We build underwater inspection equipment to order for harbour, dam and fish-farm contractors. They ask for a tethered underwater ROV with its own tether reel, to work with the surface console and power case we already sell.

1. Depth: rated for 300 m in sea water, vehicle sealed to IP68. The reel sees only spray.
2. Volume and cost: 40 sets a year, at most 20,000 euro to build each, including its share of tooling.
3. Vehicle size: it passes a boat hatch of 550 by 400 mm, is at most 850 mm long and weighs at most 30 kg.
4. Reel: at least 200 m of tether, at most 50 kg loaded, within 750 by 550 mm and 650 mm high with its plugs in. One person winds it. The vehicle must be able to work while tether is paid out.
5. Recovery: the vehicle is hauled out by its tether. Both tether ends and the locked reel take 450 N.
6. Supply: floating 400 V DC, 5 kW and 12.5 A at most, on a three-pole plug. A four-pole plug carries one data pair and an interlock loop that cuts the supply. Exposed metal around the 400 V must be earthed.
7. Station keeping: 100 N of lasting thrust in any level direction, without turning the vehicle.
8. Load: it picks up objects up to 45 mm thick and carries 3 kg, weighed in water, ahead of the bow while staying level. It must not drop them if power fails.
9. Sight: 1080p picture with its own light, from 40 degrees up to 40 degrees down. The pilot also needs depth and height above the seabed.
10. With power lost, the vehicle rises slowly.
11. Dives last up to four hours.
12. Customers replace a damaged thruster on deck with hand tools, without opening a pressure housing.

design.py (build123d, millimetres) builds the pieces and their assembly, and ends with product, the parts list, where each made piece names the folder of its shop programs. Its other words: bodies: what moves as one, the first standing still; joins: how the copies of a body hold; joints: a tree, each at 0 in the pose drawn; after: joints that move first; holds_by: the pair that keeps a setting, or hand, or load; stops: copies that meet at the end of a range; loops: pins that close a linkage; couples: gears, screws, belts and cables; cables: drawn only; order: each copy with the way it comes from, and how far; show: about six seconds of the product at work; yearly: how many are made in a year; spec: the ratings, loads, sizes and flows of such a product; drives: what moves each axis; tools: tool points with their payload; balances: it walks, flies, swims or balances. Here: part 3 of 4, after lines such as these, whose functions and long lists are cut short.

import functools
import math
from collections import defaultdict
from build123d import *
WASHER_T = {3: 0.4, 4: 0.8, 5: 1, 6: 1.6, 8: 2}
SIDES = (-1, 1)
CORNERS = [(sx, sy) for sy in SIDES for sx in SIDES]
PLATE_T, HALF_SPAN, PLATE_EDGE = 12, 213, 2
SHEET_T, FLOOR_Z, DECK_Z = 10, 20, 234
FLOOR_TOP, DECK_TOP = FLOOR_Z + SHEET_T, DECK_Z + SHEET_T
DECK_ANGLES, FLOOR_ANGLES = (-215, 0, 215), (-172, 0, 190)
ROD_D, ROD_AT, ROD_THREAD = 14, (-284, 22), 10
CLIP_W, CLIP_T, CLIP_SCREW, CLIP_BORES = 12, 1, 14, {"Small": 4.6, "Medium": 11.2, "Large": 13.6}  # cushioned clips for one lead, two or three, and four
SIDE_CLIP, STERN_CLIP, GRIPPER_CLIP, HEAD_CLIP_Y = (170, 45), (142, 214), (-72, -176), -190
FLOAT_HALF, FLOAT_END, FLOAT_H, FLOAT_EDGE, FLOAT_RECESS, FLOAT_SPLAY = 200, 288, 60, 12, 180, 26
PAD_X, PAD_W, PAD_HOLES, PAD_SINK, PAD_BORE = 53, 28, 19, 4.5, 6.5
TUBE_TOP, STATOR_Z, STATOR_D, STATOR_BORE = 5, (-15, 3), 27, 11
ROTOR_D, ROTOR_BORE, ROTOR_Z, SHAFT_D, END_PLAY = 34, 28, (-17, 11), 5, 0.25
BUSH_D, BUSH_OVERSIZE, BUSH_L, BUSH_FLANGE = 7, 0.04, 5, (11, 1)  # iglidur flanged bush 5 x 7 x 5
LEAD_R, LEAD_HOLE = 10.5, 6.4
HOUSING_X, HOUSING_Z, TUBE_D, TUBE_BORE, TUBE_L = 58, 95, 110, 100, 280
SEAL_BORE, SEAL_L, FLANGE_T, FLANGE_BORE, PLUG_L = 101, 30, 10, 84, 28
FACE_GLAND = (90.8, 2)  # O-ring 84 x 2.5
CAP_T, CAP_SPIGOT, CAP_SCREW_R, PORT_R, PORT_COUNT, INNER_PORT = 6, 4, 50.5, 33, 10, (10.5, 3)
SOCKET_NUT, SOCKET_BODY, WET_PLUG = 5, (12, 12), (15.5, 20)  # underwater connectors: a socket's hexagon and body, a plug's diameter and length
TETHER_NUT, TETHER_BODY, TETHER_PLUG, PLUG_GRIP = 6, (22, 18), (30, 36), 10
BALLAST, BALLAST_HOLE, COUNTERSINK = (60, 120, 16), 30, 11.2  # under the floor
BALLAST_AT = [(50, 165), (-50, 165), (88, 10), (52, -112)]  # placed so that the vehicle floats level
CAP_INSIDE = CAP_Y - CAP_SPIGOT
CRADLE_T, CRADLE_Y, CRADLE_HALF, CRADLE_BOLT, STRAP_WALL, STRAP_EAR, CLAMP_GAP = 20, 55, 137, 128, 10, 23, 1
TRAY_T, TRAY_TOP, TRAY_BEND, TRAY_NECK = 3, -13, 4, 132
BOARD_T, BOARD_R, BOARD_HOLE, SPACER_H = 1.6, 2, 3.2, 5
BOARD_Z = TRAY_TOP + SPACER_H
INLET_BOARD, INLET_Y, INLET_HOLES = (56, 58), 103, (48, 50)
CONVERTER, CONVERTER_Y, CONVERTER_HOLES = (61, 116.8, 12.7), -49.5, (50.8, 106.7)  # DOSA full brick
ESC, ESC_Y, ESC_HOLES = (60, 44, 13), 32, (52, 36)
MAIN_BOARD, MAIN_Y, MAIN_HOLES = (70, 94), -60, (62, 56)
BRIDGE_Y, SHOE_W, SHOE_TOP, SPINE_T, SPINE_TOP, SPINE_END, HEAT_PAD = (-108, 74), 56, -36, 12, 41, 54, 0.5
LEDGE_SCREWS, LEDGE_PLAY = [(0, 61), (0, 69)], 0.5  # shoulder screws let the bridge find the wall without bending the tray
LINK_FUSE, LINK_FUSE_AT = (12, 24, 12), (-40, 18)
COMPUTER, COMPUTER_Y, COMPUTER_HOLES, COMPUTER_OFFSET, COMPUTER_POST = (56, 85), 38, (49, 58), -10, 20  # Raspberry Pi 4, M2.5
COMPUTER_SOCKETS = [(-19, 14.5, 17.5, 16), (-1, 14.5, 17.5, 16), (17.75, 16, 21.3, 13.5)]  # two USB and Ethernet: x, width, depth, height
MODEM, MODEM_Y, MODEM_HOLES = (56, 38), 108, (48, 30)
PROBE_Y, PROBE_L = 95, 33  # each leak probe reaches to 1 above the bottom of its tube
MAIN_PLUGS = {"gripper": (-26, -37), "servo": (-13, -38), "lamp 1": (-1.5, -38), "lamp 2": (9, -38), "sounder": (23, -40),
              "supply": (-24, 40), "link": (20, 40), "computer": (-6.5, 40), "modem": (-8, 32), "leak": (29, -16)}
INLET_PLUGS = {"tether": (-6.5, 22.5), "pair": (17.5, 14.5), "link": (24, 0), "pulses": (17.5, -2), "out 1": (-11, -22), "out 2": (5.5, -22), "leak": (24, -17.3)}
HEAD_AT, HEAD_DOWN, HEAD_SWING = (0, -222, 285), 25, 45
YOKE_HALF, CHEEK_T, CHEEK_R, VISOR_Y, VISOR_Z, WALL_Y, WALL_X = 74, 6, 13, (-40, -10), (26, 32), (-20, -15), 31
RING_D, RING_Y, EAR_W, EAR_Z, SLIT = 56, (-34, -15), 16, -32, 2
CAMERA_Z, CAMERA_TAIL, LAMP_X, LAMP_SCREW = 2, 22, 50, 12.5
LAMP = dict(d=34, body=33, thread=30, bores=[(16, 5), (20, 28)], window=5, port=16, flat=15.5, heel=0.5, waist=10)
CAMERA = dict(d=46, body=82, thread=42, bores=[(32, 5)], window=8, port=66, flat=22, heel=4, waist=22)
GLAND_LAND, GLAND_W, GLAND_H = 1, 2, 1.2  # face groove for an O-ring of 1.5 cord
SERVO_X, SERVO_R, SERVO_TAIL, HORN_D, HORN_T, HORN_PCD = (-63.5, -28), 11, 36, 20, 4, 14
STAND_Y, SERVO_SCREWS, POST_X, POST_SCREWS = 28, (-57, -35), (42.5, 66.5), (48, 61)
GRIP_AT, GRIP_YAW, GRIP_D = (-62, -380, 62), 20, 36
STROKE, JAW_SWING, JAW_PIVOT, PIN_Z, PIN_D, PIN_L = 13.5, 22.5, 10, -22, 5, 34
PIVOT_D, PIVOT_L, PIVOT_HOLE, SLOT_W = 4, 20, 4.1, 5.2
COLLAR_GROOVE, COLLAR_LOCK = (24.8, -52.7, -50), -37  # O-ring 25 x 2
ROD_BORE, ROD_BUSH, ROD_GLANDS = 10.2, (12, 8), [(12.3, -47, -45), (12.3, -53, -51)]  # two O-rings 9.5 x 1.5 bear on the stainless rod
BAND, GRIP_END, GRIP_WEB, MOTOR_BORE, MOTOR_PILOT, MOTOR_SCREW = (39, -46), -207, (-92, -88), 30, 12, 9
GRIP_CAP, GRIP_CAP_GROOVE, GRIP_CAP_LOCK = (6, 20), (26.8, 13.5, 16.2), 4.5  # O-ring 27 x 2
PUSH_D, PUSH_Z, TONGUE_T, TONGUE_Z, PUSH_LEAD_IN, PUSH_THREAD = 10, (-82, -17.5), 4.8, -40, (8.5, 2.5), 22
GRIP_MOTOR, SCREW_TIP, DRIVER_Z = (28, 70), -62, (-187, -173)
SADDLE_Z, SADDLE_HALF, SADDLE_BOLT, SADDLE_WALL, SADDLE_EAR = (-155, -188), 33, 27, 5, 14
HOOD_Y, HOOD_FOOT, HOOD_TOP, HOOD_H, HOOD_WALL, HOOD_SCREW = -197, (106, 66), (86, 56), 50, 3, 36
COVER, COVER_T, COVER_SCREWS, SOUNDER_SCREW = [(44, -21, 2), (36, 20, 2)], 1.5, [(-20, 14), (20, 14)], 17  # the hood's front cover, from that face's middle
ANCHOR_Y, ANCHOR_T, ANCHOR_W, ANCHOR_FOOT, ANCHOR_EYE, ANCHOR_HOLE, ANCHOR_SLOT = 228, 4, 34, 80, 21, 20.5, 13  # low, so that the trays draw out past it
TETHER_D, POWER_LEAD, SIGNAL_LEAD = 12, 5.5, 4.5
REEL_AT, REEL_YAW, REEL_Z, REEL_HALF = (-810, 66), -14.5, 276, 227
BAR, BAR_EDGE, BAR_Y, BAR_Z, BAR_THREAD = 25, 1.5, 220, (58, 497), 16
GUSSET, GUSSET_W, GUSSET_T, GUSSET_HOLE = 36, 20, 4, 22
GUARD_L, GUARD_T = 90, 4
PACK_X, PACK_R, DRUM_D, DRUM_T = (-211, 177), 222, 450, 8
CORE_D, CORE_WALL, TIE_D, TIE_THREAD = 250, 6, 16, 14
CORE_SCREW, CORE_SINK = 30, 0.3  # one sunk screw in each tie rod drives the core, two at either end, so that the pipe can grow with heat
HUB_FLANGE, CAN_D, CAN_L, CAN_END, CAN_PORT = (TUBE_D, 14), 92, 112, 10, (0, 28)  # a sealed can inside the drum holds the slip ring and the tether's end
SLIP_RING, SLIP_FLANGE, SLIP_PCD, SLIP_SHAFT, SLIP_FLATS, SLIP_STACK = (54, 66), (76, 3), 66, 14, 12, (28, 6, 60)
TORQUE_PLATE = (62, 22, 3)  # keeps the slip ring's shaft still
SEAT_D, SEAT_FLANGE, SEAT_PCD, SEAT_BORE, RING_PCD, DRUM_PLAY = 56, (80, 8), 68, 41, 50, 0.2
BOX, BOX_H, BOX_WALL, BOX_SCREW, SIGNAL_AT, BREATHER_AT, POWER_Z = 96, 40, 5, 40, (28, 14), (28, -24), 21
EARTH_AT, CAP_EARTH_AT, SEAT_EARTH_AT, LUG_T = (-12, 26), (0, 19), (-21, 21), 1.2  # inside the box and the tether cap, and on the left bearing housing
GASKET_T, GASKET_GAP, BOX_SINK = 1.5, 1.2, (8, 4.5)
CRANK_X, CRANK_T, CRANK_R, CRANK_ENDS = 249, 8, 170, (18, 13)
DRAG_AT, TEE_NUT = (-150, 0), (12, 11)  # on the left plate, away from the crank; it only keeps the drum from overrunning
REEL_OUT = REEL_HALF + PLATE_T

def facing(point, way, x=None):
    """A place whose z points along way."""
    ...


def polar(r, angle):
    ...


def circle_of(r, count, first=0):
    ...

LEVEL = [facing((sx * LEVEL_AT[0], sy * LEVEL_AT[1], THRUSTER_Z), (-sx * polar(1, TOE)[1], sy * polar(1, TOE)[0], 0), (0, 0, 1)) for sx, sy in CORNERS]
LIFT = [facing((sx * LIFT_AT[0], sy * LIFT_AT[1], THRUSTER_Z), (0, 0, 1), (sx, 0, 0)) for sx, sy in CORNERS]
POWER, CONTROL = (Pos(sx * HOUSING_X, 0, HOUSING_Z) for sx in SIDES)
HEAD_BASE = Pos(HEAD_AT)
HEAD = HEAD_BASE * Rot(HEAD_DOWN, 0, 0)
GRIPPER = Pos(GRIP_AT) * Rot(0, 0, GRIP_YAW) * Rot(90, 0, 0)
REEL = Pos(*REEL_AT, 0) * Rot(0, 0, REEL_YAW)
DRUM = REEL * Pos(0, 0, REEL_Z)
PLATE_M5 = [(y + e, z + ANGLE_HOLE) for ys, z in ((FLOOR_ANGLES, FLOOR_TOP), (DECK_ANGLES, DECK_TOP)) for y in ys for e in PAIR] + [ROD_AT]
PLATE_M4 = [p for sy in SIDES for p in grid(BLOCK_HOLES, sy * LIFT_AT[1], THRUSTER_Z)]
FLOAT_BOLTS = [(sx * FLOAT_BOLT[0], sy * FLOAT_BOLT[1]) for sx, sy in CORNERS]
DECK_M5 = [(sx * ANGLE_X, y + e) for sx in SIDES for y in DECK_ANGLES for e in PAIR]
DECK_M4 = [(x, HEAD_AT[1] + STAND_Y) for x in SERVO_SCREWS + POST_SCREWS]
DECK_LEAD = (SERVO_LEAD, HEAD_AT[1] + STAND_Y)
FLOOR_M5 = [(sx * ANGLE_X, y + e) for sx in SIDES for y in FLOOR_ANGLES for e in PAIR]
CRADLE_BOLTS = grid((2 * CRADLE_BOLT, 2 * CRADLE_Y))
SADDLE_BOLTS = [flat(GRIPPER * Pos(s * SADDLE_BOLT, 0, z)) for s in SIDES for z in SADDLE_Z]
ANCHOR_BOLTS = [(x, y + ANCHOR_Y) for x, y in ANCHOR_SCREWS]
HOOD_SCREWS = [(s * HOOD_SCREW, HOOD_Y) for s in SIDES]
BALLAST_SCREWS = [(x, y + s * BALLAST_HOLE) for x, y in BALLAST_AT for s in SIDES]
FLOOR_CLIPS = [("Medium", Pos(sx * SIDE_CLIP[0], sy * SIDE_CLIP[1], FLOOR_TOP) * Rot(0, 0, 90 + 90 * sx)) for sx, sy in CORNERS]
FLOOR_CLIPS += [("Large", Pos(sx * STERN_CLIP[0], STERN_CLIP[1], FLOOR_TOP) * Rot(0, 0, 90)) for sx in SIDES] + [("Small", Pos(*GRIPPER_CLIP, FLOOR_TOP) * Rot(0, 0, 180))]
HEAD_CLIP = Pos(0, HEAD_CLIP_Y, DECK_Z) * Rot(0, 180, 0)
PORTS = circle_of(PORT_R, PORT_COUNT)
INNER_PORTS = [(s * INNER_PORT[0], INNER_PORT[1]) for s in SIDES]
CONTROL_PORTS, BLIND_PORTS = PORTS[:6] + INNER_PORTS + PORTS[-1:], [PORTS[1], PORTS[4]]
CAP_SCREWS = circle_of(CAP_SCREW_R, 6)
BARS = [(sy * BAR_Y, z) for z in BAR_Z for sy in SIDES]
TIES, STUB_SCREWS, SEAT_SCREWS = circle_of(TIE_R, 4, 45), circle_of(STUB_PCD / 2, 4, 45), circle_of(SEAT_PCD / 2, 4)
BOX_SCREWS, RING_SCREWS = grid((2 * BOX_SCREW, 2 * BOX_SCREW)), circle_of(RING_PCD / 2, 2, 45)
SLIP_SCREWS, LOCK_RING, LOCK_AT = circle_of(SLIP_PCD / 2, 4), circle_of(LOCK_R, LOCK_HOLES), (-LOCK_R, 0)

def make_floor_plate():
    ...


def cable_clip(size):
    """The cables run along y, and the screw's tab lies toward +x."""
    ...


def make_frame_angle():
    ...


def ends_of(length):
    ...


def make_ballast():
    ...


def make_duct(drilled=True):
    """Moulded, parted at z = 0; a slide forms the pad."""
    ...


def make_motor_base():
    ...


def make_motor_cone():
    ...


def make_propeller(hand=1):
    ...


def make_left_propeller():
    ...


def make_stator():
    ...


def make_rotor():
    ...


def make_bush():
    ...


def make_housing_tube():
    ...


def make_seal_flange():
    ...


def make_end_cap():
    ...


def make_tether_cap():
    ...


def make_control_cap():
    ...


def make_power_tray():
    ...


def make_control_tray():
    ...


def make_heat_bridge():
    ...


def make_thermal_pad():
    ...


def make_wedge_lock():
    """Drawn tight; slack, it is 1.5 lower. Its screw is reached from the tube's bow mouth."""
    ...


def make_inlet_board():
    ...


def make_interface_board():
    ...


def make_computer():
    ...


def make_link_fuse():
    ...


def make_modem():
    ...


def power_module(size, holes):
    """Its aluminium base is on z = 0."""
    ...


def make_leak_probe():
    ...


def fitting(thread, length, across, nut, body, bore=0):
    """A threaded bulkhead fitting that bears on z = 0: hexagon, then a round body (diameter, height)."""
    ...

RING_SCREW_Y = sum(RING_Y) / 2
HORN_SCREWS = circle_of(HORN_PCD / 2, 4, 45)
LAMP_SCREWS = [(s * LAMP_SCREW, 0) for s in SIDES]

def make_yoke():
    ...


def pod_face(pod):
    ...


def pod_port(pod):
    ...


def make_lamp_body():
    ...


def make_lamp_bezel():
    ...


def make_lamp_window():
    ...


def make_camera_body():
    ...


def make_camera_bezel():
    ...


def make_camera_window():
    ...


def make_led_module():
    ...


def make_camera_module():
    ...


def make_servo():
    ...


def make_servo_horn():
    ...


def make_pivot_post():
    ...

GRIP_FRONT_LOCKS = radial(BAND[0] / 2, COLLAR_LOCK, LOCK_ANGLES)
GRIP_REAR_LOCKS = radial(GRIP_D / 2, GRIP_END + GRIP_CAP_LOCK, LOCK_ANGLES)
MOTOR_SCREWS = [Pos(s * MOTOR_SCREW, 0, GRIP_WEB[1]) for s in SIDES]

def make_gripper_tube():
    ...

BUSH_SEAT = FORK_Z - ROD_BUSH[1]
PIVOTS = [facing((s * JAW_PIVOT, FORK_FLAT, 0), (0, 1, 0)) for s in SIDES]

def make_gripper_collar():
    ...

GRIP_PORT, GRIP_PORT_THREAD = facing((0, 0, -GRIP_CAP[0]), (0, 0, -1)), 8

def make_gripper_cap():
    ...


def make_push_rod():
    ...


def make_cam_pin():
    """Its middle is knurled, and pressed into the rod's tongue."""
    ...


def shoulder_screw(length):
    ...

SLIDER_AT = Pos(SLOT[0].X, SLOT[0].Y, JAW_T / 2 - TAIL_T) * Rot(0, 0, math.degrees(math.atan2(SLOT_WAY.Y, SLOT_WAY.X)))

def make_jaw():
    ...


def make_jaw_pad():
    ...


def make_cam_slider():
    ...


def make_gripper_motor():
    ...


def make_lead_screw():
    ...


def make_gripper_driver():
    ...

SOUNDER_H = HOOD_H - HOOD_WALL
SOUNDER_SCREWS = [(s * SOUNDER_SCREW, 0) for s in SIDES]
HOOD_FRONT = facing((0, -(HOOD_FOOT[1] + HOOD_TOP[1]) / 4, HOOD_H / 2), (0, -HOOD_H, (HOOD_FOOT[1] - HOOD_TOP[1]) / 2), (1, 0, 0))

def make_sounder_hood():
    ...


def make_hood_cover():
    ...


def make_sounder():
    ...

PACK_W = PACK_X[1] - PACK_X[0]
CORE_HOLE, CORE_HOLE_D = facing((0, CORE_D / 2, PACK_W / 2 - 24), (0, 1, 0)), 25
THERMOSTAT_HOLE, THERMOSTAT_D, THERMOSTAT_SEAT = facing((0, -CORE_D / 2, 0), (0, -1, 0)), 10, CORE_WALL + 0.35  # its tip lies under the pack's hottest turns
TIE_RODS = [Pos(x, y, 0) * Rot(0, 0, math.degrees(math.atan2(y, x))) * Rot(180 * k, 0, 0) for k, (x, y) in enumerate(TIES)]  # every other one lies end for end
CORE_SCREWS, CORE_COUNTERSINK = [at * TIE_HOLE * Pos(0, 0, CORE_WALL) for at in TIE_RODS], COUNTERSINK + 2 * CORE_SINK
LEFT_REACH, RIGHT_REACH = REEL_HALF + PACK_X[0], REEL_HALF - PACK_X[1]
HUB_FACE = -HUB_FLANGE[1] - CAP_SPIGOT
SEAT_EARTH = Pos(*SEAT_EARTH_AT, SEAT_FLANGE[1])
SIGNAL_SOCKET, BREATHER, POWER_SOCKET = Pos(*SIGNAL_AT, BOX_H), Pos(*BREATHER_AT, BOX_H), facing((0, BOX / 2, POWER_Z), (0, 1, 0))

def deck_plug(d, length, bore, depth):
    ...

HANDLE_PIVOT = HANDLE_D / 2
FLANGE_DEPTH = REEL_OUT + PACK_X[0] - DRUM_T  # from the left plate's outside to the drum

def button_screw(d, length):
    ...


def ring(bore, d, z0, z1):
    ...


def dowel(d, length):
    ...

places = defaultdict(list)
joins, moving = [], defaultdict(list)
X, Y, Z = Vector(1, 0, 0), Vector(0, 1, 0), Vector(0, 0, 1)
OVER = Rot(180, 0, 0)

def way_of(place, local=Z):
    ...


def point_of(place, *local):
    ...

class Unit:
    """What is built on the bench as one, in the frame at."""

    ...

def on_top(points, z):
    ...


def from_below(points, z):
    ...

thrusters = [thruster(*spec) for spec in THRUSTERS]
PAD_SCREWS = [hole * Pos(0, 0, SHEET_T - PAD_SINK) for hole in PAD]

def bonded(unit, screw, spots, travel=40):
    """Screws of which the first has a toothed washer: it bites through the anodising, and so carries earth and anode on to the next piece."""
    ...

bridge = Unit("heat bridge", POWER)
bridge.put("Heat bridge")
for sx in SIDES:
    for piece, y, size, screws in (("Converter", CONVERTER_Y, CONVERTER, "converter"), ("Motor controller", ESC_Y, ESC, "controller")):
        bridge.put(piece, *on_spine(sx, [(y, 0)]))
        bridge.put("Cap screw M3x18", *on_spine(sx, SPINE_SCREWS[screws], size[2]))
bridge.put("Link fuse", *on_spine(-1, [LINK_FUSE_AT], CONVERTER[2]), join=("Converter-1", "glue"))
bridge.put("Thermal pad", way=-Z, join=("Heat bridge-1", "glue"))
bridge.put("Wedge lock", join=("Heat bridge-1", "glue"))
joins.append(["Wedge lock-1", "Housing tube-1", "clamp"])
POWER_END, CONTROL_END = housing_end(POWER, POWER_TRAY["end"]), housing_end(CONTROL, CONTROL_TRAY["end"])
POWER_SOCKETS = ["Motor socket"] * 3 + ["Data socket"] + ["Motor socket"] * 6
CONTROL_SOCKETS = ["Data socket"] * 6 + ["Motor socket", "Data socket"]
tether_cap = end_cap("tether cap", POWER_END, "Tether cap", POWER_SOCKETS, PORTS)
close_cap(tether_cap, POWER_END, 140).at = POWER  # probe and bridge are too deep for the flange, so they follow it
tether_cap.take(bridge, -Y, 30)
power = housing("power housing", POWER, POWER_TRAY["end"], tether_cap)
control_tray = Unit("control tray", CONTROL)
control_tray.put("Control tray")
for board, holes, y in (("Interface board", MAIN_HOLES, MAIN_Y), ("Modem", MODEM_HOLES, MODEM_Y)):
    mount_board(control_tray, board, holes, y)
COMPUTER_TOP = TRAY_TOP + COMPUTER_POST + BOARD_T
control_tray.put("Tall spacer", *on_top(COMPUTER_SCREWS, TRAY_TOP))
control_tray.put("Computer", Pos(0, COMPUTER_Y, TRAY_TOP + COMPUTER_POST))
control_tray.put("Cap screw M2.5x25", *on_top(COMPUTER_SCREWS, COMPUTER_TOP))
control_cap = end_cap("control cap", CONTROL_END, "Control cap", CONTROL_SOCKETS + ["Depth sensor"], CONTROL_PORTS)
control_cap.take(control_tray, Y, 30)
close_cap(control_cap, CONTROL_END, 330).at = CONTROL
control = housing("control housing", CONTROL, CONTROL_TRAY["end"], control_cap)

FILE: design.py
def pod_unit(name, at, pod, piece, module, seal):
    unit = Unit(name, at)
    body = unit.put(piece + " body")
    unit.put(module, travel=110, join=(body, "glue"))
    unit.put(seal, Pos(0, 0, pod_face(pod) - GLAND_H / 2))
    unit.put(piece + " window", Pos(0, 0, pod_face(pod)))
    unit.put(piece + " bezel")
    return unit


AHEAD = Rot(90, 0, 0)
LAMPS = [HEAD * Pos(s * LAMP_X, WALL_Y[0], 0) * AHEAD for s in SIDES]
CAMERA_AT = HEAD * Pos(0, CAMERA_TAIL, CAMERA_Z) * AHEAD
head = Unit("head", HEAD)
head.put("Yoke")
head.take(pod_unit("camera", CAMERA_AT, CAMERA, "Camera", "Camera module", "O-ring 34x1.5"), travel=80)
head.put("Small penetrator", HEAD.inverse() * CAMERA_AT * pod_port(CAMERA))
head.put("Button screw M3x22", facing((EAR_W / 2, RING_SCREW_Y, EAR_Z), X), travel=30)
head.put("Lock nut M3", facing((-EAR_W / 2, RING_SCREW_Y, EAR_Z), -X), travel=10)
joins.append(["Yoke-1", "Camera body-1", "clamp"])
for number, at in enumerate(LAMPS, 1):
    lamp = pod_unit(f"lamp {number}", at, LAMP, "Lamp", "LED module", "O-ring 22x1.5")
    lamp.put("Small penetrator", pod_port(LAMP))
    head.take(lamp)
head.put("Button screw M3x10", *[facing((s * LAMP_X + x, WALL_Y[1], 0), Y) for s in SIDES for x, _ in LAMP_SCREWS])
moving["head"] = list(head.copies)
head.pair(("Servo", Rot(-HEAD_DOWN, 0, 0)), ("Servo horn", facing((CHEEK_T - YOKE_HALF, 0, 0), -X, Y)), way=Y, travel=60)
moving["head"] += ["Servo horn-1"] + head.put("Button screw M3x10", *[facing((-YOKE_HALF, y, z), -X) for y, z in HORN_SCREWS])
post = Unit("pivot post", HEAD_BASE)
post.put("Pivot post")
post.put("Bush", facing((POST_X[1], 0, 0), X), join=("Pivot post-1", "press"))
head.take(post, Y, 60)
moving["head"].append(head.put("Grooved pin", facing((YOKE_HALF - 16, 0, 0), X), join=("Yoke-1", "press")))

gripper = Unit("gripper", GRIPPER)
gripper.put("Gripper tube")
gripper.pair(("Gripper motor", Location()), ("Lead screw", Location()), way=-Z, travel=160)
gripper.put("Cap screw M3x8", *MOTOR_SCREWS, travel=70)
rear = Unit("gripper cap", GRIPPER * Pos(0, 0, GRIP_END))
rear.put("Gripper cap")
rear.put("O-ring 27x2", Pos(0, 0, sum(GRIP_CAP_GROOVE[1:]) / 2))
rear.put("Small penetrator", GRIP_PORT)
rear.put("Gripper driver", Pos(0, 0, -GRIP_END), join=("Gripper cap-1", "glue"))
gripper.take(rear, -Z, 45)
gripper.put("Button screw M3x8", *GRIP_REAR_LOCKS, travel=15)
collar = Unit("gripper collar", GRIPPER)
collar.put("Gripper collar")
collar.put("O-ring 25x2", Pos(0, 0, sum(COLLAR_GROOVE[1:]) / 2), way=-Z)
for _, z0, z1 in ROD_GLANDS:
    collar.put("O-ring 9.5x1.5", Pos(0, 0, (z0 + z1) / 2), way=-Z)
collar.put("Rod bush", Pos(0, 0, BUSH_SEAT), travel=50, join=("Gripper collar-1", "press"))
gripper.take(collar, travel=40)
gripper.put("Button screw M3x10", *GRIP_FRONT_LOCKS, travel=15)
moving["push rod"] = [gripper.put("Push rod", travel=100)]
JAWS, SLIDERS = ([f"{side} {kind}" for side in ("starboard", "port")] for kind in ("jaw", "slider"))
for s, name, slider in zip(SIDES, JAWS, SLIDERS):
    jaw = Unit(name, GRIPPER * facing((s * JAW_PIVOT, 0, 0), s * Y, Z))
    moving[name] = [jaw.put("Jaw"), jaw.put("Jaw pad", way=-Y, join=(jaw.copies[0], "glue"))]
    moving[slider] = [jaw.put("Cam slider", SLIDER_AT)]
    gripper.take(jaw, Y, 40)
gripper.put("Pivot screw", *PIVOTS)
moving["push rod"].append(gripper.put("Cam pin", facing((0, 0, PIN_Z), Y), join=("Push rod-1", "press")))


def angles(ys, z):
    return [Pos(sx * HALF_SPAN, y, z) * Rot(0, 0, 90 + 90 * sx) for sx in SIDES for y in ys]


def through_plate(sx, points):
    return [facing((sx * (HALF_SPAN + PLATE_T), y, z), sx * X) for y, z in points]


def bolt_down(size, bolt, points, top, travel):
    """Bolts through the floor plate, with a washer under each head and nut."""
    vehicle.put(f"Washer M{size}", *on_top(points, top))
    vehicle.put(bolt, *on_top(points, top + WASHER_T[size]), travel=travel)
    vehicle.put(f"Washer M{size}", *from_below(points, FLOOR_Z), travel=16)
    vehicle.put(f"Lock nut M{size}", *from_below(points, FLOOR_Z - WASHER_T[size]), travel=12)


def clip_on(unit, size, at):
    unit.put(f"{size} cable clip", at, travel=20)
    unit.put("Tapping screw 4.2x9.5", at * Pos(CLIP_SCREW, 0, CLIP_T), travel=20)


vehicle = Unit("vehicle")
vehicle.put("Floor plate", Pos(0, 0, FLOOR_Z))
vehicle.put("Frame angle", *angles(FLOOR_ANGLES, FLOOR_TOP))
vehicle.put("Button screw M5x16", *from_below(FLOOR_M5, FLOOR_Z), travel=17)
vehicle.put("Insert M5", *on_top(BALLAST_SCREWS, FLOOR_TOP), join=("Floor plate-1", "press"))
vehicle.put("Ballast", *on_top(BALLAST_AT, FLOOR_Z), way=-Z)
vehicle.put("Countersunk screw M5x25", *from_below(BALLAST_SCREWS, FLOOR_Z - BALLAST[2]), travel=30)
hood = Unit("sounder", Pos(0, HOOD_Y, FLOOR_TOP))
hood.put("Sounder")
hood.put("Red penetrator", Pos(0, 0, SOUNDER_H))
hood.put("Sounder hood", travel=60)
hood.put("Button screw M3x8", *on_top(SOUNDER_SCREWS, HOOD_H))
hood.put("Hood cover", HOOD_FRONT * Pos(0, 0, -COVER_T))
hood.put("Tapping screw 2.9x9.5", *[HOOD_FRONT * at for at in on_top(COVER_SCREWS, 0)])
vehicle.take(hood)
vehicle.put("Tapping screw 4.2x22", *from_below(HOOD_SCREWS, FLOOR_Z), travel=24)
for size, at in FLOOR_CLIPS:
    clip_on(vehicle, size, at)
ANCHOR = Pos(0, ANCHOR_Y, FLOOR_TOP)
anchor = Unit("anchor", ANCHOR)
anchor.put("Tether anchor")
anchor.put("Strain relief", facing((0, ANCHOR_T, ANCHOR_EYE), Y))
anchor.put("Gland nut", facing((0, 0, ANCHOR_EYE), -Y, X))
vehicle.take(anchor)
bolt_down(5, "Cap screw M5x25", ANCHOR_BOLTS, FLOOR_TOP + ANCHOR_T, 40)
ACROSS = [Pos(0, sy * CRADLE_Y, HOUSING_Z) * AHEAD for sy in SIDES]
vehicle.put("Cradle", *ACROSS, way=Y)
vehicle.take(power)
vehicle.take(control)
vehicle.put("Housing strap", *ACROSS, way=Y, travel=80)
bolt_down(6, "Cap screw M6x110", CRADLE_BOLTS, HOUSING_Z + STRAP_EAR, 120)
SOCKET_TOP, TETHER_TOP = FLANGE_T + CAP_T + SOCKET_NUT + SOCKET_BODY[1], FLANGE_T + CAP_T + TETHER_NUT + TETHER_BODY[1]
for end, sockets, ports in ((POWER_END, POWER_SOCKETS, PORTS), (CONTROL_END, CONTROL_SOCKETS, CONTROL_PORTS)):
    for socket, (x, y) in zip(sockets, ports):
        vehicle.put(socket.replace("socket", "plug"), end * Pos(x, y, SOCKET_TOP), travel=15)
vehicle.put("Tether plug", POWER_END * Pos(0, 0, TETHER_TOP), travel=20)
SADDLES = [GRIPPER * Pos(0, 0, z) for z in SADDLE_Z]
vehicle.put("Gripper saddle", *SADDLES, way=Y)
vehicle.take(gripper, Y, 50)
vehicle.put("Gripper strap", *SADDLES, way=Y)
bolt_down(5, "Cap screw M5x65", SADDLE_BOLTS, GRIP_AT[2] + SADDLE_EAR, 70)

for sx in SIDES:
    side = Unit(("starboard", "port")[sx > 0] + " side")
    side.put("Side plate", facing((sx * (HALF_SPAN + PLATE_T / 2) - PLATE_T / 2, 0, 0), X, Y))
    for unit in thrusters[4 + (sx > 0)::2]:
        unit.put("Thruster block", facing((PAD_X, 0, 0), X, Y))
        unit.put("Cap screw M3x10", *PAD_SCREWS)
        side.take(unit, -X, 30)
    side.put("Button screw M4x20", *through_plate(sx, PLATE_M4))
    vehicle.take(side, sx * X, 140)
    vehicle.put("Button screw M5x18", *through_plate(sx, PLATE_M5[:2 * len(FLOOR_ANGLES)]))
vehicle.put("Cross rod", facing((0, *ROD_AT), X, Z), way=Y)
deck = Unit("deck")
deck.put("Deck", Pos(0, 0, DECK_Z))
deck.put("Frame angle", *angles(DECK_ANGLES, DECK_TOP))
deck.put("Button screw M5x16", *from_below(DECK_M5, DECK_Z))
clip_on(deck, "Medium", HEAD_CLIP)
head.at = HEAD_BASE
deck.put("Servo stand", HEAD_BASE)
deck.take(head)
deck.put("Cap screw M4x45", *from_below(DECK_M4[:2], DECK_Z), travel=50)
deck.put("Tapping screw 4.2x22", *from_below(DECK_M4[2:], DECK_Z))
for unit in thrusters[:4]:
    deck.take(unit, -X, 30)
    deck.put("Cap screw M3x10", *[unit.at * screw for screw in PAD_SCREWS])
vehicle.take(deck, travel=220)
for sx in SIDES:
    vehicle.put("Button screw M5x18", *through_plate(sx, PLATE_M5[2 * len(FLOOR_ANGLES):]))
vehicle.put("Float", Pos(0, 0, DECK_TOP), travel=100)
vehicle.put("Float sleeve", *on_top(FLOAT_BOLTS, DECK_TOP), travel=70, join=("Float-1", "glue"))
vehicle.put("Wide washer M6", *on_top(FLOAT_BOLTS, DECK_TOP + FLOAT_H))
vehicle.put("Hexagon bolt M6x80", *on_top(FLOAT_BOLTS, DECK_TOP + FLOAT_H + WASHER_T[6]), travel=90)
vehicle.put("Lock nut M6", *from_below(FLOAT_BOLTS, DECK_Z), travel=12)


def outward(sx, x):
    """On the reel's axis at x, with z pointing to that side and y up."""
    return facing((x, 0, 0), sx * X, sx * Y)


PACK_MIDDLE = outward(1, sum(PACK_X) / 2)
SLIP_AT, CAN_AT, TORQUE_TURN = Pos(0, 0, HUB_FACE) * OVER, Pos(0, 0, -HUB_FLANGE[1]) * OVER, Rot(0, 0, 45)


def fit_slip_ring(hub):
    """The tether is clamped in the can and joined to the slip ring on the bench; three turns always stay on the core."""
    hub.pair(("Slip ring", SLIP_AT), ("Slip ring rotor", TORQUE_TURN * SLIP_AT), travel=80)
    seats = [SLIP_AT * at for at in on_top(SLIP_SCREWS, SLIP_FLANGE[1])]
    hub.put("Earth lug", seats[0], travel=80)
    hub.put("Button screw M4x8", seats[0] * Pos(0, 0, LUG_T), *seats[1:], travel=80)
    can = Unit("hub can", hub.at * CAN_AT)
    can.put("Hub can")
    can.put("O-ring 84x2.5", Pos(0, 0, FACE_GLAND[1] / 2), way=-Z)
    can.put("Tether clamp", Pos(0, 0, CAN_L))
    can.put("Small penetrator", Pos(*CAN_PORT, CAN_L))
    hub.take(can)
    bonded(hub, "Cap screw M3x12", [CAN_AT * at for at in on_top(CAP_SCREWS, CAP_T)])


drum = Unit("drum", DRUM)
drum.put("Drum core", PACK_MIDDLE)
drum.put("Thermostat", PACK_MIDDLE * THERMOSTAT_HOLE * Pos(0, 0, -THERMOSTAT_SEAT) * OVER, travel=20, join=("Drum core-1", "glue"))
drum.put("Tie rod", *[PACK_MIDDLE * at for at in TIE_RODS], travel=PACK_W + 10)
drum.put("Countersunk screw M5x25", *[PACK_MIDDLE * at * Pos(0, 0, -CORE_SINK) for at in CORE_SCREWS], travel=30)
for sx, x, stub, reach in zip(SIDES, PACK_X, ("Hollow stub", "Crank stub"), (LEFT_REACH, RIGHT_REACH)):
    end = Unit(stub.lower(), DRUM * outward(sx, x))
    end.put(stub)
    end.put("Drum flange", travel=100)
    end.put("Wide washer M6", *on_top(STUB_SCREWS, DRUM_T))
    end.put("Button screw M6x16", *on_top(STUB_SCREWS, DRUM_T + WASHER_T[6]))
    if sx < 0:
        fit_slip_ring(end)
    inner, outer = end.pair(*[(piece, Pos(0, 0, reach - DRUM_PLAY)) for piece in ("Bearing inner ring", "Bearing outer ring")], travel=50)
    joins.append([inner, stub + "-1", "press"])
    drum.take(end, travel=170 if sx < 0 else 20)
    drum.put("Wide washer M6", *[outward(sx, x) * at for at in on_top(TIES, DRUM_T)])
    drum.put("Button screw M6x20", *[outward(sx, x) * at for at in on_top(TIES, DRUM_T + WASHER_T[6])])
drum.put("Tether pack", PACK_MIDDLE)
drum.steps[-1] = {"put": ["Tether pack-1"], "in_place": "wound"}
moving["drum"] = [name for name in drum.copies if not name.startswith(("Bearing outer", "Slip ring rotor"))]

reel = Unit("reel", DRUM)
reel.take(drum)
for number, (sx, piece) in enumerate(zip(SIDES, ("Reel left plate", "Reel right plate")), 1):
    end = Unit(piece.lower(), DRUM * outward(sx, sx * REEL_OUT))
    end.put(piece, Pos(0, -REEL_Z, -PLATE_T))
    joins.append([f"Bearing outer ring-{number}", end.put("Bearing housing"), "press"])
    end.put("Button screw M5x20", *from_below(SEAT_SCREWS, -PLATE_T))
    if sx < 0:
        end.put("Tee nut", *from_below([DRAG_AT], -PLATE_T), join=(piece + "-1", "press"))
        end.put("Insert M4", *on_top(BOX_SCREWS, 0), join=(piece + "-1", "press"))
        moving["lock pin"] = end.pair(("Lock plunger", Pos(*LOCK_AT, 0)), ("Lock pin", Pos(*LOCK_AT, 0)))[1:]
        end.put("Gland nut", *from_below([LOCK_AT], -PLATE_T))
    reel.take(end, travel=60)
reel.at = LEFT_SIDE = DRUM * outward(-1, -REEL_OUT)
reel.put("Torque plate", Pos(0, 0, SEAT_FLANGE[1]) * TORQUE_TURN)
reel.put("Button screw M3x8", *on_top(RING_SCREWS, SEAT_FLANGE[1] + TORQUE_PLATE[2]))
reel.put("Earth lug", SEAT_EARTH)
reel.put("Earth screw", SEAT_EARTH * Pos(0, 0, LUG_T))
reel.put("Box gasket", Pos(0, 0, (GASKET_GAP - GASKET_T) / 2))
junction = Unit("junction box", LEFT_SIDE * Pos(0, 0, GASKET_GAP))
junction.put("Junction box")
junction.put("Earth lug", *from_below([EARTH_AT], BOX_H - BOX_WALL))
junction.put("Earth screw", *from_below([EARTH_AT], BOX_H - BOX_WALL - LUG_T))
junction.put("Breather", BREATHER)
junction.put("Signal socket", SIGNAL_SOCKET)
junction.put("Power socket", POWER_SOCKET)
# each plug is pushed on and locked by its coupling ring
junction.put("Signal plug", SIGNAL_SOCKET * Pos(0, 0, 11), join=("Signal socket-1", "press"))
junction.put("Power plug", POWER_SOCKET * Pos(0, 0, 30), join=("Power socket-1", "press"))
reel.take(junction, travel=40)
reel.put("Cap screw M4x45", *on_top(BOX_SCREWS, GASKET_GAP + BOX_H - BOX_SINK[1]), travel=50)
reel.put("Drag screw", Pos(*DRAG_AT, -FLANGE_DEPTH))
for number, (y, z) in enumerate(BARS, 1):
    inward = math.copysign(1, REEL_Z - z)
    bar = Unit(f"cross bar {number}", REEL * facing((0, y, z), X, inward * Y))
    bar.put("Cross bar")
    if (y, z) == BARS[-1]:
        bar.put("Chafe guard", travel=REEL_HALF + GUARD_L, join=(bar.copies[0], "glue"))
    feet = [facing((0, BAR / 2, s * REEL_HALF), Y, -s * Z) for s in SIDES]
    bar.put("Slot nut", *[foot * Pos(GUSSET_HOLE, 0, 0) * Rot(0, 0, 90) for foot in feet], way=Y)
    bar.put("Gusset", *feet)
    bar.put("Cap screw M5x10", *[foot * Pos(GUSSET_HOLE, 0, GUSSET_T) for foot in feet])
    reel.take(bar, inward * math.copysign(1, y) * X, 60)
    reel.at = bar.at
    reel.put("Wide washer M8", *ends_of(2 * REEL_OUT))
    reel.put("Button screw M8x25", *ends_of(2 * (REEL_OUT + WASHER_T[8])))
    reel.put("Button screw M5x22", *[Pos(0, BAR / 2 + GUSSET_HOLE, 0) * at for at in ends_of(2 * REEL_OUT)])
    reel.put("Lock nut M5", *[foot * facing((GUSSET_T, 0, GUSSET_HOLE), X, Z) for foot in feet])
reel.at = DRUM * outward(1, CRANK_X)
moving["drum"] += [reel.put("Crank"), reel.put("Wide washer M6", Pos(0, 0, CRANK_T)), reel.put("Button screw M6x16", Pos(0, 0, CRANK_T + WASHER_T[6]))]
HANDLE = Pos(CRANK_R, 0, CRANK_T)
foot, handle = reel.pair(("Handle foot", HANDLE), ("Crank handle", HANDLE * facing((0, 0, HANDLE_PIVOT), -X, Z)))
moving["drum"].append(foot)
moving["handle"].append(handle)
HANDLE = reel.at * HANDLE
ORDER = vehicle.steps + [{"group": "reel", "steps": reel.steps}, {"put": ["@reel"], "from": [0, 0, 1], "travel": 50}]


# ---- Cables
# 400 V DC, 12.5 A: power case (breaker, insulation monitor, stop button) > power plug (16 A) > slip ring (20 A) > tether (4.4 ohm there and back) > tether plug (20 A)
#   > inlet board (damping capacitor, an 8 A fuse each) > two converters. All drives at peak take 11.9 A and leave 348 V at the vehicle; with all thrusters at 0.5 N m, 7.1 A and 369 V.
# Earth: power plug > stud in the junction box > slip ring > lug in the hub can > third core of the tether > stud in the tether cap > toothed washers to flanges, tube and blind cap.
#   A lead of its own joins the left bearing housing to the stud in the junction box.
# 24 V, 2 x 92 A: each converter > one four-channel controller (35 A a channel, 100 A in all) > its side's four thrusters (18 A, limited to 20 A peak, 80 A together;
#   sensorless, no brake), three cores each, through 25 A plugs.
# 24 V, 5 A: starboard converter (85 A with it) > link fuse (7.5 A) > power link > interface board (6.3 A fuse) > two switched lamps (0.6 A each)
#   and the gripper's driver (limited to 0.8 A, which is 500 N on the rod; with its pulse line).
# 5 V, 3 A, from the interface board: computer, modem and sounder; the camera and the depth sensor hang on the computer. 3.3 V: both leak probes. 7.4 V, 2 A: the tilt servo.
# Signals: signal plug > slip ring > tether pair > inlet board > signal link > interface board > modem > computer; the same link carries the eight pulse lines and the power housing's probe.
# Stop: the button cuts the 400 V, and so does the drum's thermostat (slip ring > signal plug > the power case's interlock) when the innermost turns reach 55 C.
#   On board, a watchdog stops all pulses 0.5 s after the computer's last heartbeat.
CABLES = []
WORLD = Location()
BOARD_TOP = BOARD_Z + BOARD_T
PLUG_END = TUBE_L / 2 + SOCKET_TOP + WET_PLUG[1]
TURN_Y = PLUG_END + 17  # where a lead has room to turn into its plug


def via(at, point, way, body="frame"):
    return [body, point_of(at, *point), way_of(at, Vector(way).normalized())]


def cable(d, colour, *points):
    CABLES.append({"d": d, "finish": f"{colour} rubber", "through": list(points)})


def bent(d, at, corners, body="frame"):
    """Straight runs from corner to corner, joined by bends of three diameters' radius."""
    corners = [Vector(p) for p in corners]
    ways = [(b - a).normalized() for a, b in zip(corners, corners[1:])]
    points = [(corners[0], ways[0])]
    for corner, before, after in zip(corners[1:], ways, ways[1:]):
        lead = 3 * d * math.tan(math.radians(before.get_angle(after)) / 2)
        points += [(corner - before * lead, before), (corner + after * lead, after)] if lead > 0.5 else []
    points.append((corners[-1], ways[-1]))
    return [via(at, p, way, body) for k, (p, way) in enumerate(points) if k == 0 or (p - points[k - 1][0]).length > 1]


def lay(d, colour, at, *corners, body="frame"):
    cable(d, colour, *bent(d, at, corners, body))


def on_inlet(name, z=BOARD_TOP + 1, x=0, y=0):
    return INLET_PLUGS[name][0] + x, INLET_Y + INLET_PLUGS[name][1] + y, z


def on_main(name, z=BOARD_TOP + 1):
    return MAIN_PLUGS[name][0], MAIN_Y + MAIN_PLUGS[name][1], z


def at_power(port, y):
    return port[0] - HOUSING_X, y, HOUSING_Z + port[1]


def into_control(port, y=TURN_Y):
    return [(port[0] + HOUSING_X, -reach, HOUSING_Z + port[1]) for reach in (y, PLUG_END)]


def from_cap(port, y):
    """Inside a housing, from a socket as far as y."""
    return [(port[0], reach, port[1]) for reach in (math.copysign(CAP_INSIDE, y), y)]


# Thruster leads: along the floor through its clips to the tether cap, and inside to the controller of their side
SPINE_FACE, BRICK_FACE, ESC_FACE = (SPINE_T / 2 + height for height in (0, CONVERTER[2], ESC[2]))
LEAD_GAP, PAIR_Z, FOUR_Z = POWER_LEAD / 2 + 0.05, *(FLOOR_TOP + CLIP_T + CLIP_BORES[size] / 2 for size in ("Medium", "Large"))
THRUSTER_PORTS = {(-1, -1): PORTS[-1], (-1, 1): PORTS[-2], (1, -1): PORTS[0], (1, 1): PORTS[1]}  # by bow or stern, and lift or level
for level, spots in ((1, LEVEL), (-1, LIFT)):
    for at, (sx, sy) in zip(spots, CORNERS):
        port = (sx * THRUSTER_PORTS[sy, level][0], THRUSTER_PORTS[sy, level][1])
        lane, y, z = SIDE_CLIP[0] + level * LEAD_GAP, STERN_CLIP[1] + level * LEAD_GAP, FOUR_Z + sy * LEAD_GAP
        motor = [point_of(at, -LEAD_R, 0, reach) for reach in (STATOR_Z[0], -80)]
        if sy < 0:
            run = [(194, -185, 100)] * (level > 0) + [(lane, -SIDE_CLIP[1] - 35, PAIR_Z), (lane, y, z)]
        else:
            run = [(192, y, 90), (180, y, z)] if level > 0 else [(165, 165, 50), (167, y, z)]
        run += [(STERN_CLIP[0] - 18, y, z)]
        across = [(12, y, HOUSING_Z + port[1] + 3)] * (sx > 0)
        lay(POWER_LEAD, "black", WORLD, *motor, *[(sx * u, v, w) for u, v, w in run], *across, at_power(port, y), at_power(port, PLUG_END))
        side, low = sx * (ESC_FACE + 3 * SIGNAL_LEAD + 0.5), port[1] < -ESC[0] / 2
        ends = [(sx * (SPINE_FACE + ESC[2] / 2), reach, -25) for reach in (68, SPINE_END)] if low else [(side, 62, port[1]), (side, ESC_Y + 6, port[1]), (sx * ESC_FACE, ESC_Y + 6, port[1])]
        lay(SIGNAL_LEAD, "black", POWER, *from_cap(port, 85), *ends)

# In the power housing
FUSE_X, FUSE_Z, FUSE_ENDS = -BRICK_FACE - LINK_FUSE[2] / 2, LINK_FUSE_AT[1], [LINK_FUSE_AT[0] + s * LINK_FUSE[1] / 2 for s in SIDES]
for pole, colour in zip(SIDES, ("red", "black")):
    cable(2.4, colour, via(POWER, (2.5 * pole, CAP_INSIDE, 0), -Y), via(POWER, on_inlet("tether", 0, 4 * pole, 3), -Y))
    for sx, name in zip(SIDES, ("out 1", "out 2")):
        x, y, top = sx * (SPINE_FACE + CONVERTER[2] / 2) + 2 * pole, CONVERTER_Y - 45, CONVERTER[0] / 2
        lay(2, colour, POWER, on_inlet(name, BOARD_TOP + 15, 4 * pole), on_inlet(name, 20, 4 * pole), (x, 58, top + 7), (x, y, top + 7), (x, y, top))
        lay(5, colour, POWER, *[(sx * x, y, 9 * pole) for x, y in ((BRICK_FACE, -10), (35, -10), (35, 22), (ESC_FACE, 22))])
    lay(2, colour, POWER, *[(x, y, FUSE_Z + 2 * pole) for x, y in ((-BRICK_FACE, FUSE_ENDS[0] - 14), (FUSE_X, FUSE_ENDS[0] - 14), (FUSE_X, FUSE_ENDS[0]))])
lay(2, "grey", POWER, on_inlet("pulses", y=-3), on_inlet("pulses", 10, y=-3), (INLET_PLUGS["pulses"][0] - 2, 70, 10), (12, 62, 10), (12, SPINE_END, 10))
lay(2, "grey", POWER, on_inlet("pulses", y=3), on_inlet("pulses", 14, y=3), (INLET_PLUGS["pulses"][0], 68, 14), (-12, 68, 14), (-12, SPINE_END, 14))
cable(2, "white", via(POWER, (3, CAP_INSIDE, 4), -Y), via(POWER, (11, 129, 9), (0.7, -1, 0)), via(POWER, on_inlet("pair"), -Z))
lay(1.8, "green", POWER, *[(0, y, z) for y, z in ((CAP_INSIDE, 3), (CAP_INSIDE - 8, 3), (CAP_INSIDE - 8, CAP_EARTH_AT[1] - 4.8), (CAP_INSIDE - LUG_T, CAP_EARTH_AT[1] - 4.8))])
lay(1.5, "white", POWER, (3, PROBE_Y, -26), (38, PROBE_Y - 3, -26), (39, 88, 8), on_inlet("leak", 8), on_inlet("leak"))

# The two links: over the power housing, forward between the tubes under both straps, and into the control cap
SUPPLY_PORT, SIGNAL_PORT, VALLEY_Z = PORTS[3], PORTS[2], HOUSING_Z + 18
lay(SIGNAL_LEAD, "black", POWER, (FUSE_X, FUSE_ENDS[1], FUSE_Z), (FUSE_X, -14, FUSE_Z), (-24, 12, 32), (-24, 75, 32), *from_cap(SUPPLY_PORT, 108)[::-1])
lay(SIGNAL_LEAD, "black", POWER, on_inlet("link"), on_inlet("link", 6), *from_cap(SIGNAL_PORT, 110)[::-1])
for side, start, top, descent, end, reach in ((1, SUPPLY_PORT, 168, (118, 150, 82), INNER_PORTS[0], 218), (-1, SIGNAL_PORT, 161, (128, 138, 100), PORTS[0], 236)):
    x, valley = start[0] - HOUSING_X, side * LEAD_GAP
    lay(POWER_LEAD, "black", WORLD, at_power(start, PLUG_END), at_power(start, TURN_Y), (x, TURN_Y, top), (x, 168, top), (valley, *descent[:2]), (valley, descent[2], VALLEY_Z),
        (valley, -reach, VALLEY_Z), *into_control(end, reach))

# The head's leads hang in a short loop up to the clip under the deck: long enough for the tilt, too short to reach a duct
HEAD_CLIP_Z = DECK_Z - CLIP_T - CLIP_BORES["Medium"] / 2
for at, pod, port, (x, z), loop in ((LAMPS[0], LAMP, PORTS[3], (-2.5, -1.5), (-48, -230, 188)), (LAMPS[1], LAMP, PORTS[1], (2.5, -1.5), (48, -230, 188)), (CAMERA_AT, CAMERA, PORTS[2], (0, 3), (0, -246, 182))):
    inside, outside, beyond = (point_of(at * pod_port(pod), 0, 0, reach) for reach in (pod["waist"] / 2 - pod["flat"], 14, 22))
    front, back, rise, z, plug = HEAD_CLIP_Y - 22 - z, HEAD_CLIP_Y + 32 + 2 * z, 30 + 3 * z, HEAD_CLIP_Z + z, into_control(port)
    cable(SIGNAL_LEAD, "black", *bent(SIGNAL_LEAD, WORLD, [inside, outside], "head"),
          *bent(SIGNAL_LEAD, WORLD, [outside, beyond, loop, (x, front, loop[2]), (x, front, z), (x, back, z), (*plug[0][:2], plug[0][2] + rise), *plug])[1:])
lay(SIGNAL_LEAD, "black", WORLD, *[(*DECK_LEAD, z) for z in (HEAD_AT[2] - SERVO_R, 205)], (HOUSING_X + PORTS[4][0], -TURN_Y, 145), *into_control(PORTS[4]))
lay(SIGNAL_LEAD, "black", WORLD, (0, HOOD_Y, FLOOR_TOP + SOUNDER_H - 7), (0, HOOD_Y, 104.5), (0, -227, 104.5), *into_control(INNER_PORTS[1], 227))
GRIPPER_CLIP_Z = FLOOR_TOP + CLIP_T + CLIP_BORES["Small"] / 2
lay(SIGNAL_LEAD, "black", WORLD, *[point_of(GRIPPER, 0, 0, z) for z in (DRIVER_Z[0], GRIP_END - 40)], (-112, -132, 40), (GRIPPER_CLIP[0], -145, GRIPPER_CLIP_Z),
    (GRIPPER_CLIP[0], -TURN_Y, GRIPPER_CLIP_Z), (-60, -TURN_Y, HOUSING_Z), *into_control(PORTS[5]))
for pole, colour in zip(SIDES, ("red", "black")):
    lay(1.5, colour, GRIPPER, *[(5 * pole, 0, z) for z in (DRIVER_Z[1], GRIP_WEB[0] - GRIP_MOTOR[1])])

# In the control housing
SOCKET_Y, SOCKET_Z, USB_X, ETHERNET_X = COMPUTER_Y + COMPUTER[1] / 2 + 2, COMPUTER_TOP + 6, COMPUTER_SOCKETS[1][0], COMPUTER_SOCKETS[2][0]
SENSOR_TOP, MODEM_TOP = COMPUTER_TOP + 12, BOARD_TOP + 12
for port, name in ((PORTS[3], "lamp 1"), (PORTS[1], "lamp 2"), (PORTS[4], "servo")):
    lay(SIGNAL_LEAD, "black", CONTROL, *from_cap(port, -136), on_main(name, port[1]), on_main(name))
for port, name in ((PORTS[5], "gripper"), (INNER_PORTS[1], "sounder")):
    x, y, z = on_main(name, BOARD_TOP + 3)
    lay(SIGNAL_LEAD, "black", CONTROL, *from_cap(port, -138), (x, y - 12, z), (x, y, z))
for port, name, passing in ((INNER_PORTS[0], "supply", (-23, -106, 8)), (PORTS[0], "link", (29, -100, 15))):
    x, y, z = on_main(name, 15)
    lay(SIGNAL_LEAD, "black", CONTROL, *from_cap(port, -138), passing, (x, -65, z), (x, y, z), on_main(name))
lay(SIGNAL_LEAD, "black", CONTROL, *from_cap(PORTS[2], -125), (4, -85, 38), (-34, -10, 20), *[(x, SOCKET_Y + 30, SOCKET_Z) for x in (-33, USB_X)], (USB_X, SOCKET_Y, SOCKET_Z))
cable(4, "grey", via(CONTROL, on_main("computer"), Z), via(CONTROL, on_main("computer", 14), Z), via(CONTROL, (-4, -5, 29), Y), via(CONTROL, (-3, 14, SENSOR_TOP), (0, 0.7, -1)))
cable(4, "grey", via(CONTROL, on_main("modem"), Z), via(CONTROL, (-7, -28, 14), (0.1, 0, 1)), via(CONTROL, (2, -2, 35), Y), via(CONTROL, (3, 88, 30), Y), via(CONTROL, (7, MODEM_Y + 8, MODEM_TOP), (0, 0.3, -1)))
cable(4, "blue", *[via(CONTROL, (ETHERNET_X, y, SOCKET_Z), Y) for y in (SOCKET_Y, MODEM_Y + 15)], via(CONTROL, (3, MODEM_Y + 32, 7), (-1, 0, -0.5)), via(CONTROL, (-12, MODEM_Y + 15, MODEM_TOP - 6), -Y))
lay(3, "white", CONTROL, *from_cap(PORTS[-1], -128), (24, -105, -21), (24, -12, -21), (42.5, 2, -21), (41, 12, 12), (30, 14, 34), (14, 30, 34), (14, 30, SENSOR_TOP))
lay(1.5, "white", CONTROL, (3, -PROBE_Y, -26), (41.5, 5 - PROBE_Y, -26), (41.5, -80, 6), on_main("leak", 6), on_main("leak"))

# The tether: over the pack, under the front bar and past the right plate to the strain relief at the stern; from there a slack loop goes to its plug
YELLOW = "#f4c514"
EYE_Z, WHIP_TOP, WHIP_Y = FLOOR_TOP + ANCHOR_EYE, 139, (171, 262)
cable(TETHER_D, YELLOW, via(DRUM, (20, 60, PACK_R - 6), (0.3, -1, 0.4)), via(DRUM, (60, -40, 243), (0.5, -1, -0.1)), via(DRUM, (135, -190, 175), (0.5, -0.6, -0.7)), via(DRUM, (232, -264, 92), (1, 0, -0.75)),
      via(WORLD, (-578, -250, 324), (1, 0.5, -0.45)), via(WORLD, (-527, -190, 309), (0.55, 1, -0.35)), via(WORLD, (-365, 150, 183), (0.5, 1, -0.4)), via(WORLD, (-265, 290, 122), (1, 0.8, -0.4)),
      via(WORLD, (-115, 340, 90), (1, 0, -0.3)), *[via(WORLD, (0, y, EYE_Z), -Y) for y in (ANCHOR_Y + 40, ANCHOR_Y)])
lay(TETHER_D, "black", WORLD, (0, ANCHOR_Y, EYE_Z), (0, WHIP_Y[0], EYE_Z), *[(0, y, WHIP_TOP) for y in WHIP_Y], at_power((0, 0), WHIP_Y[1]), at_power((0, 0), TUBE_L / 2 + TETHER_TOP + TETHER_PLUG[1]))

# In the reel: the tether's inner end goes through the core to its clamp in the hub can
IN_CAN, IN_BOX = DRUM * outward(-1, PACK_X[0]) * CAN_AT, LEFT_SIDE * Pos(0, 0, GASKET_GAP)
CAN_FLOOR, TERMINALS, SHAFT_END_Z = CAN_L - CAN_END, CAP_SPIGOT + SLIP_RING[1], SEAT_FLANGE[1] + 2 * TORQUE_PLATE[2] - GASKET_GAP
EXIT_X, THERMOSTAT_Z = (PACK_MIDDLE * CORE_HOLE).position.X, THERMOSTAT_SEAT + 15 - CORE_D / 2
lay(TETHER_D, YELLOW, DRUM, (PACK_X[0] + HUB_FLANGE[1] + CAN_FLOOR, 0, 0), (EXIT_X, 0, 0), (EXIT_X, 0, CORE_D / 2), body="drum")
for (x, y), colour in zip(circle_of(1, 4), ("green", "brown", "white", "blue")):
    lay(2.4, colour, IN_CAN, *[(r * x, r * y, z) for r, z in ((3, CAN_FLOOR), (3, CAN_FLOOR - 6), (14, TERMINALS + 8), (14, TERMINALS))], body="drum")
lay(1.8, "green", IN_CAN, (20, 0, TERMINALS), (20, 0, TERMINALS + 8), (SLIP_PCD / 2 + 4.8, 0, TERMINALS + 8), (SLIP_PCD / 2 + 4.8, 0, CAP_SPIGOT + SLIP_FLANGE[1] + LUG_T), body="drum")
THERMOSTAT_TOP = point_of(IN_CAN.inverse() * DRUM, sum(PACK_X) / 2, 0, THERMOSTAT_Z)
lay(3, "black", IN_CAN, THERMOSTAT_TOP, (*CAN_PORT, THERMOSTAT_TOP[2]), (*CAN_PORT, CAN_FLOOR - 6), (0, CAN_PORT[1] * 0.75, TERMINALS + 8), (0, CAN_PORT[1] * 0.75, TERMINALS), body="drum")
for x, colour in ((-3, "brown"), (3, "blue")):
    lay(2.4, colour, IN_BOX, (x, BOX / 2 - 6, POWER_Z), (x, 1, POWER_Z), (x, 1, SHAFT_END_Z))
cable(2.4, "green", via(IN_BOX, (0, BOX / 2 - 6, POWER_Z + 3), -Y), via(IN_BOX, (EARTH_AT[0] + 3.5, EARTH_AT[1] + 3.5, BOX_H - BOX_WALL - LUG_T), (-1, -1, 0.8)))
lay(2.4, "green", IN_BOX, *[(EARTH_AT[0] + 1, EARTH_AT[1] - 4.5, z) for z in (BOX_H - BOX_WALL - LUG_T, POWER_Z + 4)], (-2, -3, POWER_Z + 4), (-2, -3, SHAFT_END_Z))
lay(2.4, "green", IN_BOX, *[((EARTH_AT[0] + SEAT_EARTH_AT[0]) / 2, (EARTH_AT[1] + SEAT_EARTH_AT[1]) / 2, z) for z in (BOX_H - BOX_WALL - LUG_T, SEAT_FLANGE[1] + LUG_T - GASKET_GAP)])
lay(3, "white", IN_BOX, (*SIGNAL_AT, BOX_H - BOX_WALL), (*SIGNAL_AT, POWER_Z + 4), (2, -3, POWER_Z + 4), (2, -3, SHAFT_END_Z))

# Loose turns on the pack, each as (x, degrees from the front over the top, height above the pack)
for turn in ([(10, 110, -2), (-12, 60, 8), (-65, 20, 6), (-130, -20, 8), (-160, -55, 16), (-120, -95, 8), (-90, -130, -2)],
             [(-30, 150, -2), (-18, 115, 42), (-8, 85, 20), (0, 55, -2)],
             [(-175, 150, -2), (-190, 112, 20), (-185, 70, 5), (-195, 20, 6), (-178, -30, 8), (-165, -62, 24), (-160, -110, -2)],
             [(95, 70, -2), (120, 105, 20), (160, 125, 14), (165, 160, -2)],
             [(0, 30, -2), (-15, -5, 6), (0, -40, 10), (20, -68, 22), (30, -115, -2)],
             [(20, 20, -2), (-10, -25, 14), (-50, -62, 16), (-70, -110, -2)]):
    path = [Vector(x, -polar(PACK_R + lift, angle)[0], polar(PACK_R + lift, angle)[1]) for x, angle, lift in turn]
    cable(TETHER_D, YELLOW, *[via(DRUM, p, path[min(k + 1, len(path) - 1)] - path[max(k - 1, 0)], "drum") for k, p in enumerate(path)])


def placed(piece, shape):
    return [place * shape for place in places[piece]]


if __name__ == "__main__":
    assembly = Compound(children=[
        *placed("Floor plate", make_floor_plate()),  # Floor plate
        *placed("Motor base", make_motor_base()),  # Motor base
        *placed("Bush", make_bush()),  # Bush
        *placed("Stator", make_stator()),  # Stator
        *placed("Rotor", make_rotor()),  # Rotor
        *placed("Right propeller", make_propeller()),  # Right propeller
        *placed("Motor cone", make_motor_cone()),  # Motor cone
        *placed("Duct", make_duct()),  # Duct
        *placed("Insert M3", ring(3, 4, -5, 0)),  # Insert M3
        *placed("Left propeller", make_left_propeller()),  # Left propeller
        *placed("Power tray", make_power_tray()),  # Power tray
        *placed("Spacer", ring(3.2, 6, 0, SPACER_H)),  # Spacer
        *placed("Inlet board", make_inlet_board()),  # Inlet board
        *placed("Motor controller", power_module(ESC, ESC_HOLES)),  # Motor controller
        *placed("Tether cap", make_tether_cap()),  # Tether cap
        *placed("Motor socket", fitting(10, CAP_T + CAP_SPIGOT, 16, SOCKET_NUT, SOCKET_BODY)),  # Motor socket
        *placed("Data socket", fitting(10, CAP_T + CAP_SPIGOT, 16, SOCKET_NUT, SOCKET_BODY)),  # Data socket
        *placed("Motor plug", deck_plug(*WET_PLUG, SOCKET_BODY[0], PLUG_GRIP)),  # Motor plug
        *placed("Data plug", deck_plug(*WET_PLUG, SOCKET_BODY[0], PLUG_GRIP)),  # Data plug
        *placed("Tether gland", fitting(20, CAP_T + CAP_SPIGOT, 24, TETHER_NUT, TETHER_BODY)),  # Tether gland
        *placed("Tether plug", deck_plug(*TETHER_PLUG, TETHER_BODY[0], PLUG_GRIP)),  # Tether plug
        *placed("Earth lug", ring(4.3, 11, 0, LUG_T)),  # Earth lug
        *placed("Earth screw", button_screw(4, 6)),  # Earth screw
        *placed("Seal flange", make_seal_flange()),  # Seal flange
        *placed("Heat bridge", make_heat_bridge()),  # Heat bridge
        *placed("Converter", power_module(CONVERTER, CONVERTER_HOLES)),  # Converter
        *placed("Thermal pad", make_thermal_pad()),  # Thermal pad
        *placed("Wedge lock", make_wedge_lock()),  # Wedge lock
        *placed("Bridge screw", shoulder_screw(TRAY_T + 2 * LEDGE_PLAY)),  # Bridge screw
        *placed("Link fuse", make_link_fuse()),  # Link fuse
        *placed("End cap", make_end_cap()),  # End cap
        *placed("Control cap", make_control_cap()),  # Control cap
        *placed("Vent plug", fitting(10, 9, 16, 5, (12, 8))),  # Vent plug
        *placed("Anode", fitting(10, 9, 16, 3, (16, 16))),  # Anode
        *placed("Housing tube", make_housing_tube()),  # Housing tube
        *placed("Control tray", make_control_tray()),  # Control tray
        *placed("Interface board", make_interface_board()),  # Interface board
        *placed("Modem", make_modem()),  # Modem
        *placed("Tall spacer", ring(2.7, 5, 0, COMPUTER_POST)),  # Tall spacer
        *placed("Computer", make_computer()),  # Computer
        *placed("Leak probe", make_leak_probe()),  # Leak probe
        *placed("Depth sensor", fitting(10, CAP_T + CAP_SPIGOT, 16, 5, (12, 5))),  # Depth sensor
        *placed("Yoke", make_yoke()),  # Yoke
        *placed("Camera body", make_camera_body()),  # Camera body
        *placed("Camera module", make_camera_module()),  # Camera module
        *placed("Camera window", make_camera_window()),  # Camera window
        *placed("Camera bezel", make_camera_bezel()),  # Camera bezel
        *placed("Small penetrator", fitting(8, 6, 12, 4, (11, 9), 5)),  # Small penetrator
        *placed("Lamp body", make_lamp_body()),  # Lamp body
        *placed("LED module", make_led_module()),  # LED module
        *placed("Lamp window", make_lamp_window()),  # Lamp window
        *placed("Lamp bezel", make_lamp_bezel()),  # Lamp bezel
        *placed("Servo", make_servo()),  # Servo
        *placed("Servo horn", make_servo_horn()),  # Servo horn
        *placed("Pivot post", make_pivot_post()),  # Pivot post
        *placed("Grooved pin", dowel(SHAFT_D, 16)),  # Grooved pin
        *placed("Gripper tube", make_gripper_tube()),  # Gripper tube
        *placed("Gripper motor", make_gripper_motor()),  # Gripper motor
        *placed("Lead screw", make_lead_screw()),  # Lead screw
        *placed("Gripper cap", make_gripper_cap()),  # Gripper cap
        *placed("Gripper driver", make_gripper_driver()),  # Gripper driver
        *placed("Push rod", make_push_rod()),  # Push rod
        *placed("Gripper collar", make_gripper_collar()),  # Gripper collar
        *placed("Jaw", make_jaw()),  # Jaw
        *placed("Jaw pad", make_jaw_pad()),  # Jaw pad
        *placed("Cam slider", make_cam_slider()),  # Cam slider
        *placed("Rod bush", ring(PUSH_D + 0.02, ROD_BUSH[0] + BUSH_OVERSIZE, 0, ROD_BUSH[1])),  # Rod bush
        *placed("Pivot screw", shoulder_screw(PIVOT_L)),  # Pivot screw
        *placed("Cam pin", make_cam_pin()),  # Cam pin
        *placed("Frame angle", make_frame_angle()),  # Frame angle
        *placed("Insert M5", ring(5, 6, -8, 0)),  # Insert M5
        *placed("Ballast", make_ballast()),  # Ballast
        *placed("Sounder", make_sounder()),  # Sounder
        *placed("Sounder hood", make_sounder_hood()),  # Sounder hood
        *placed("Hood cover", make_hood_cover()),  # Hood cover
        *placed("Small cable clip", cable_clip("Small")),  # Small cable clip
        *placed("Medium cable clip", cable_clip("Medium")),  # Medium cable clip
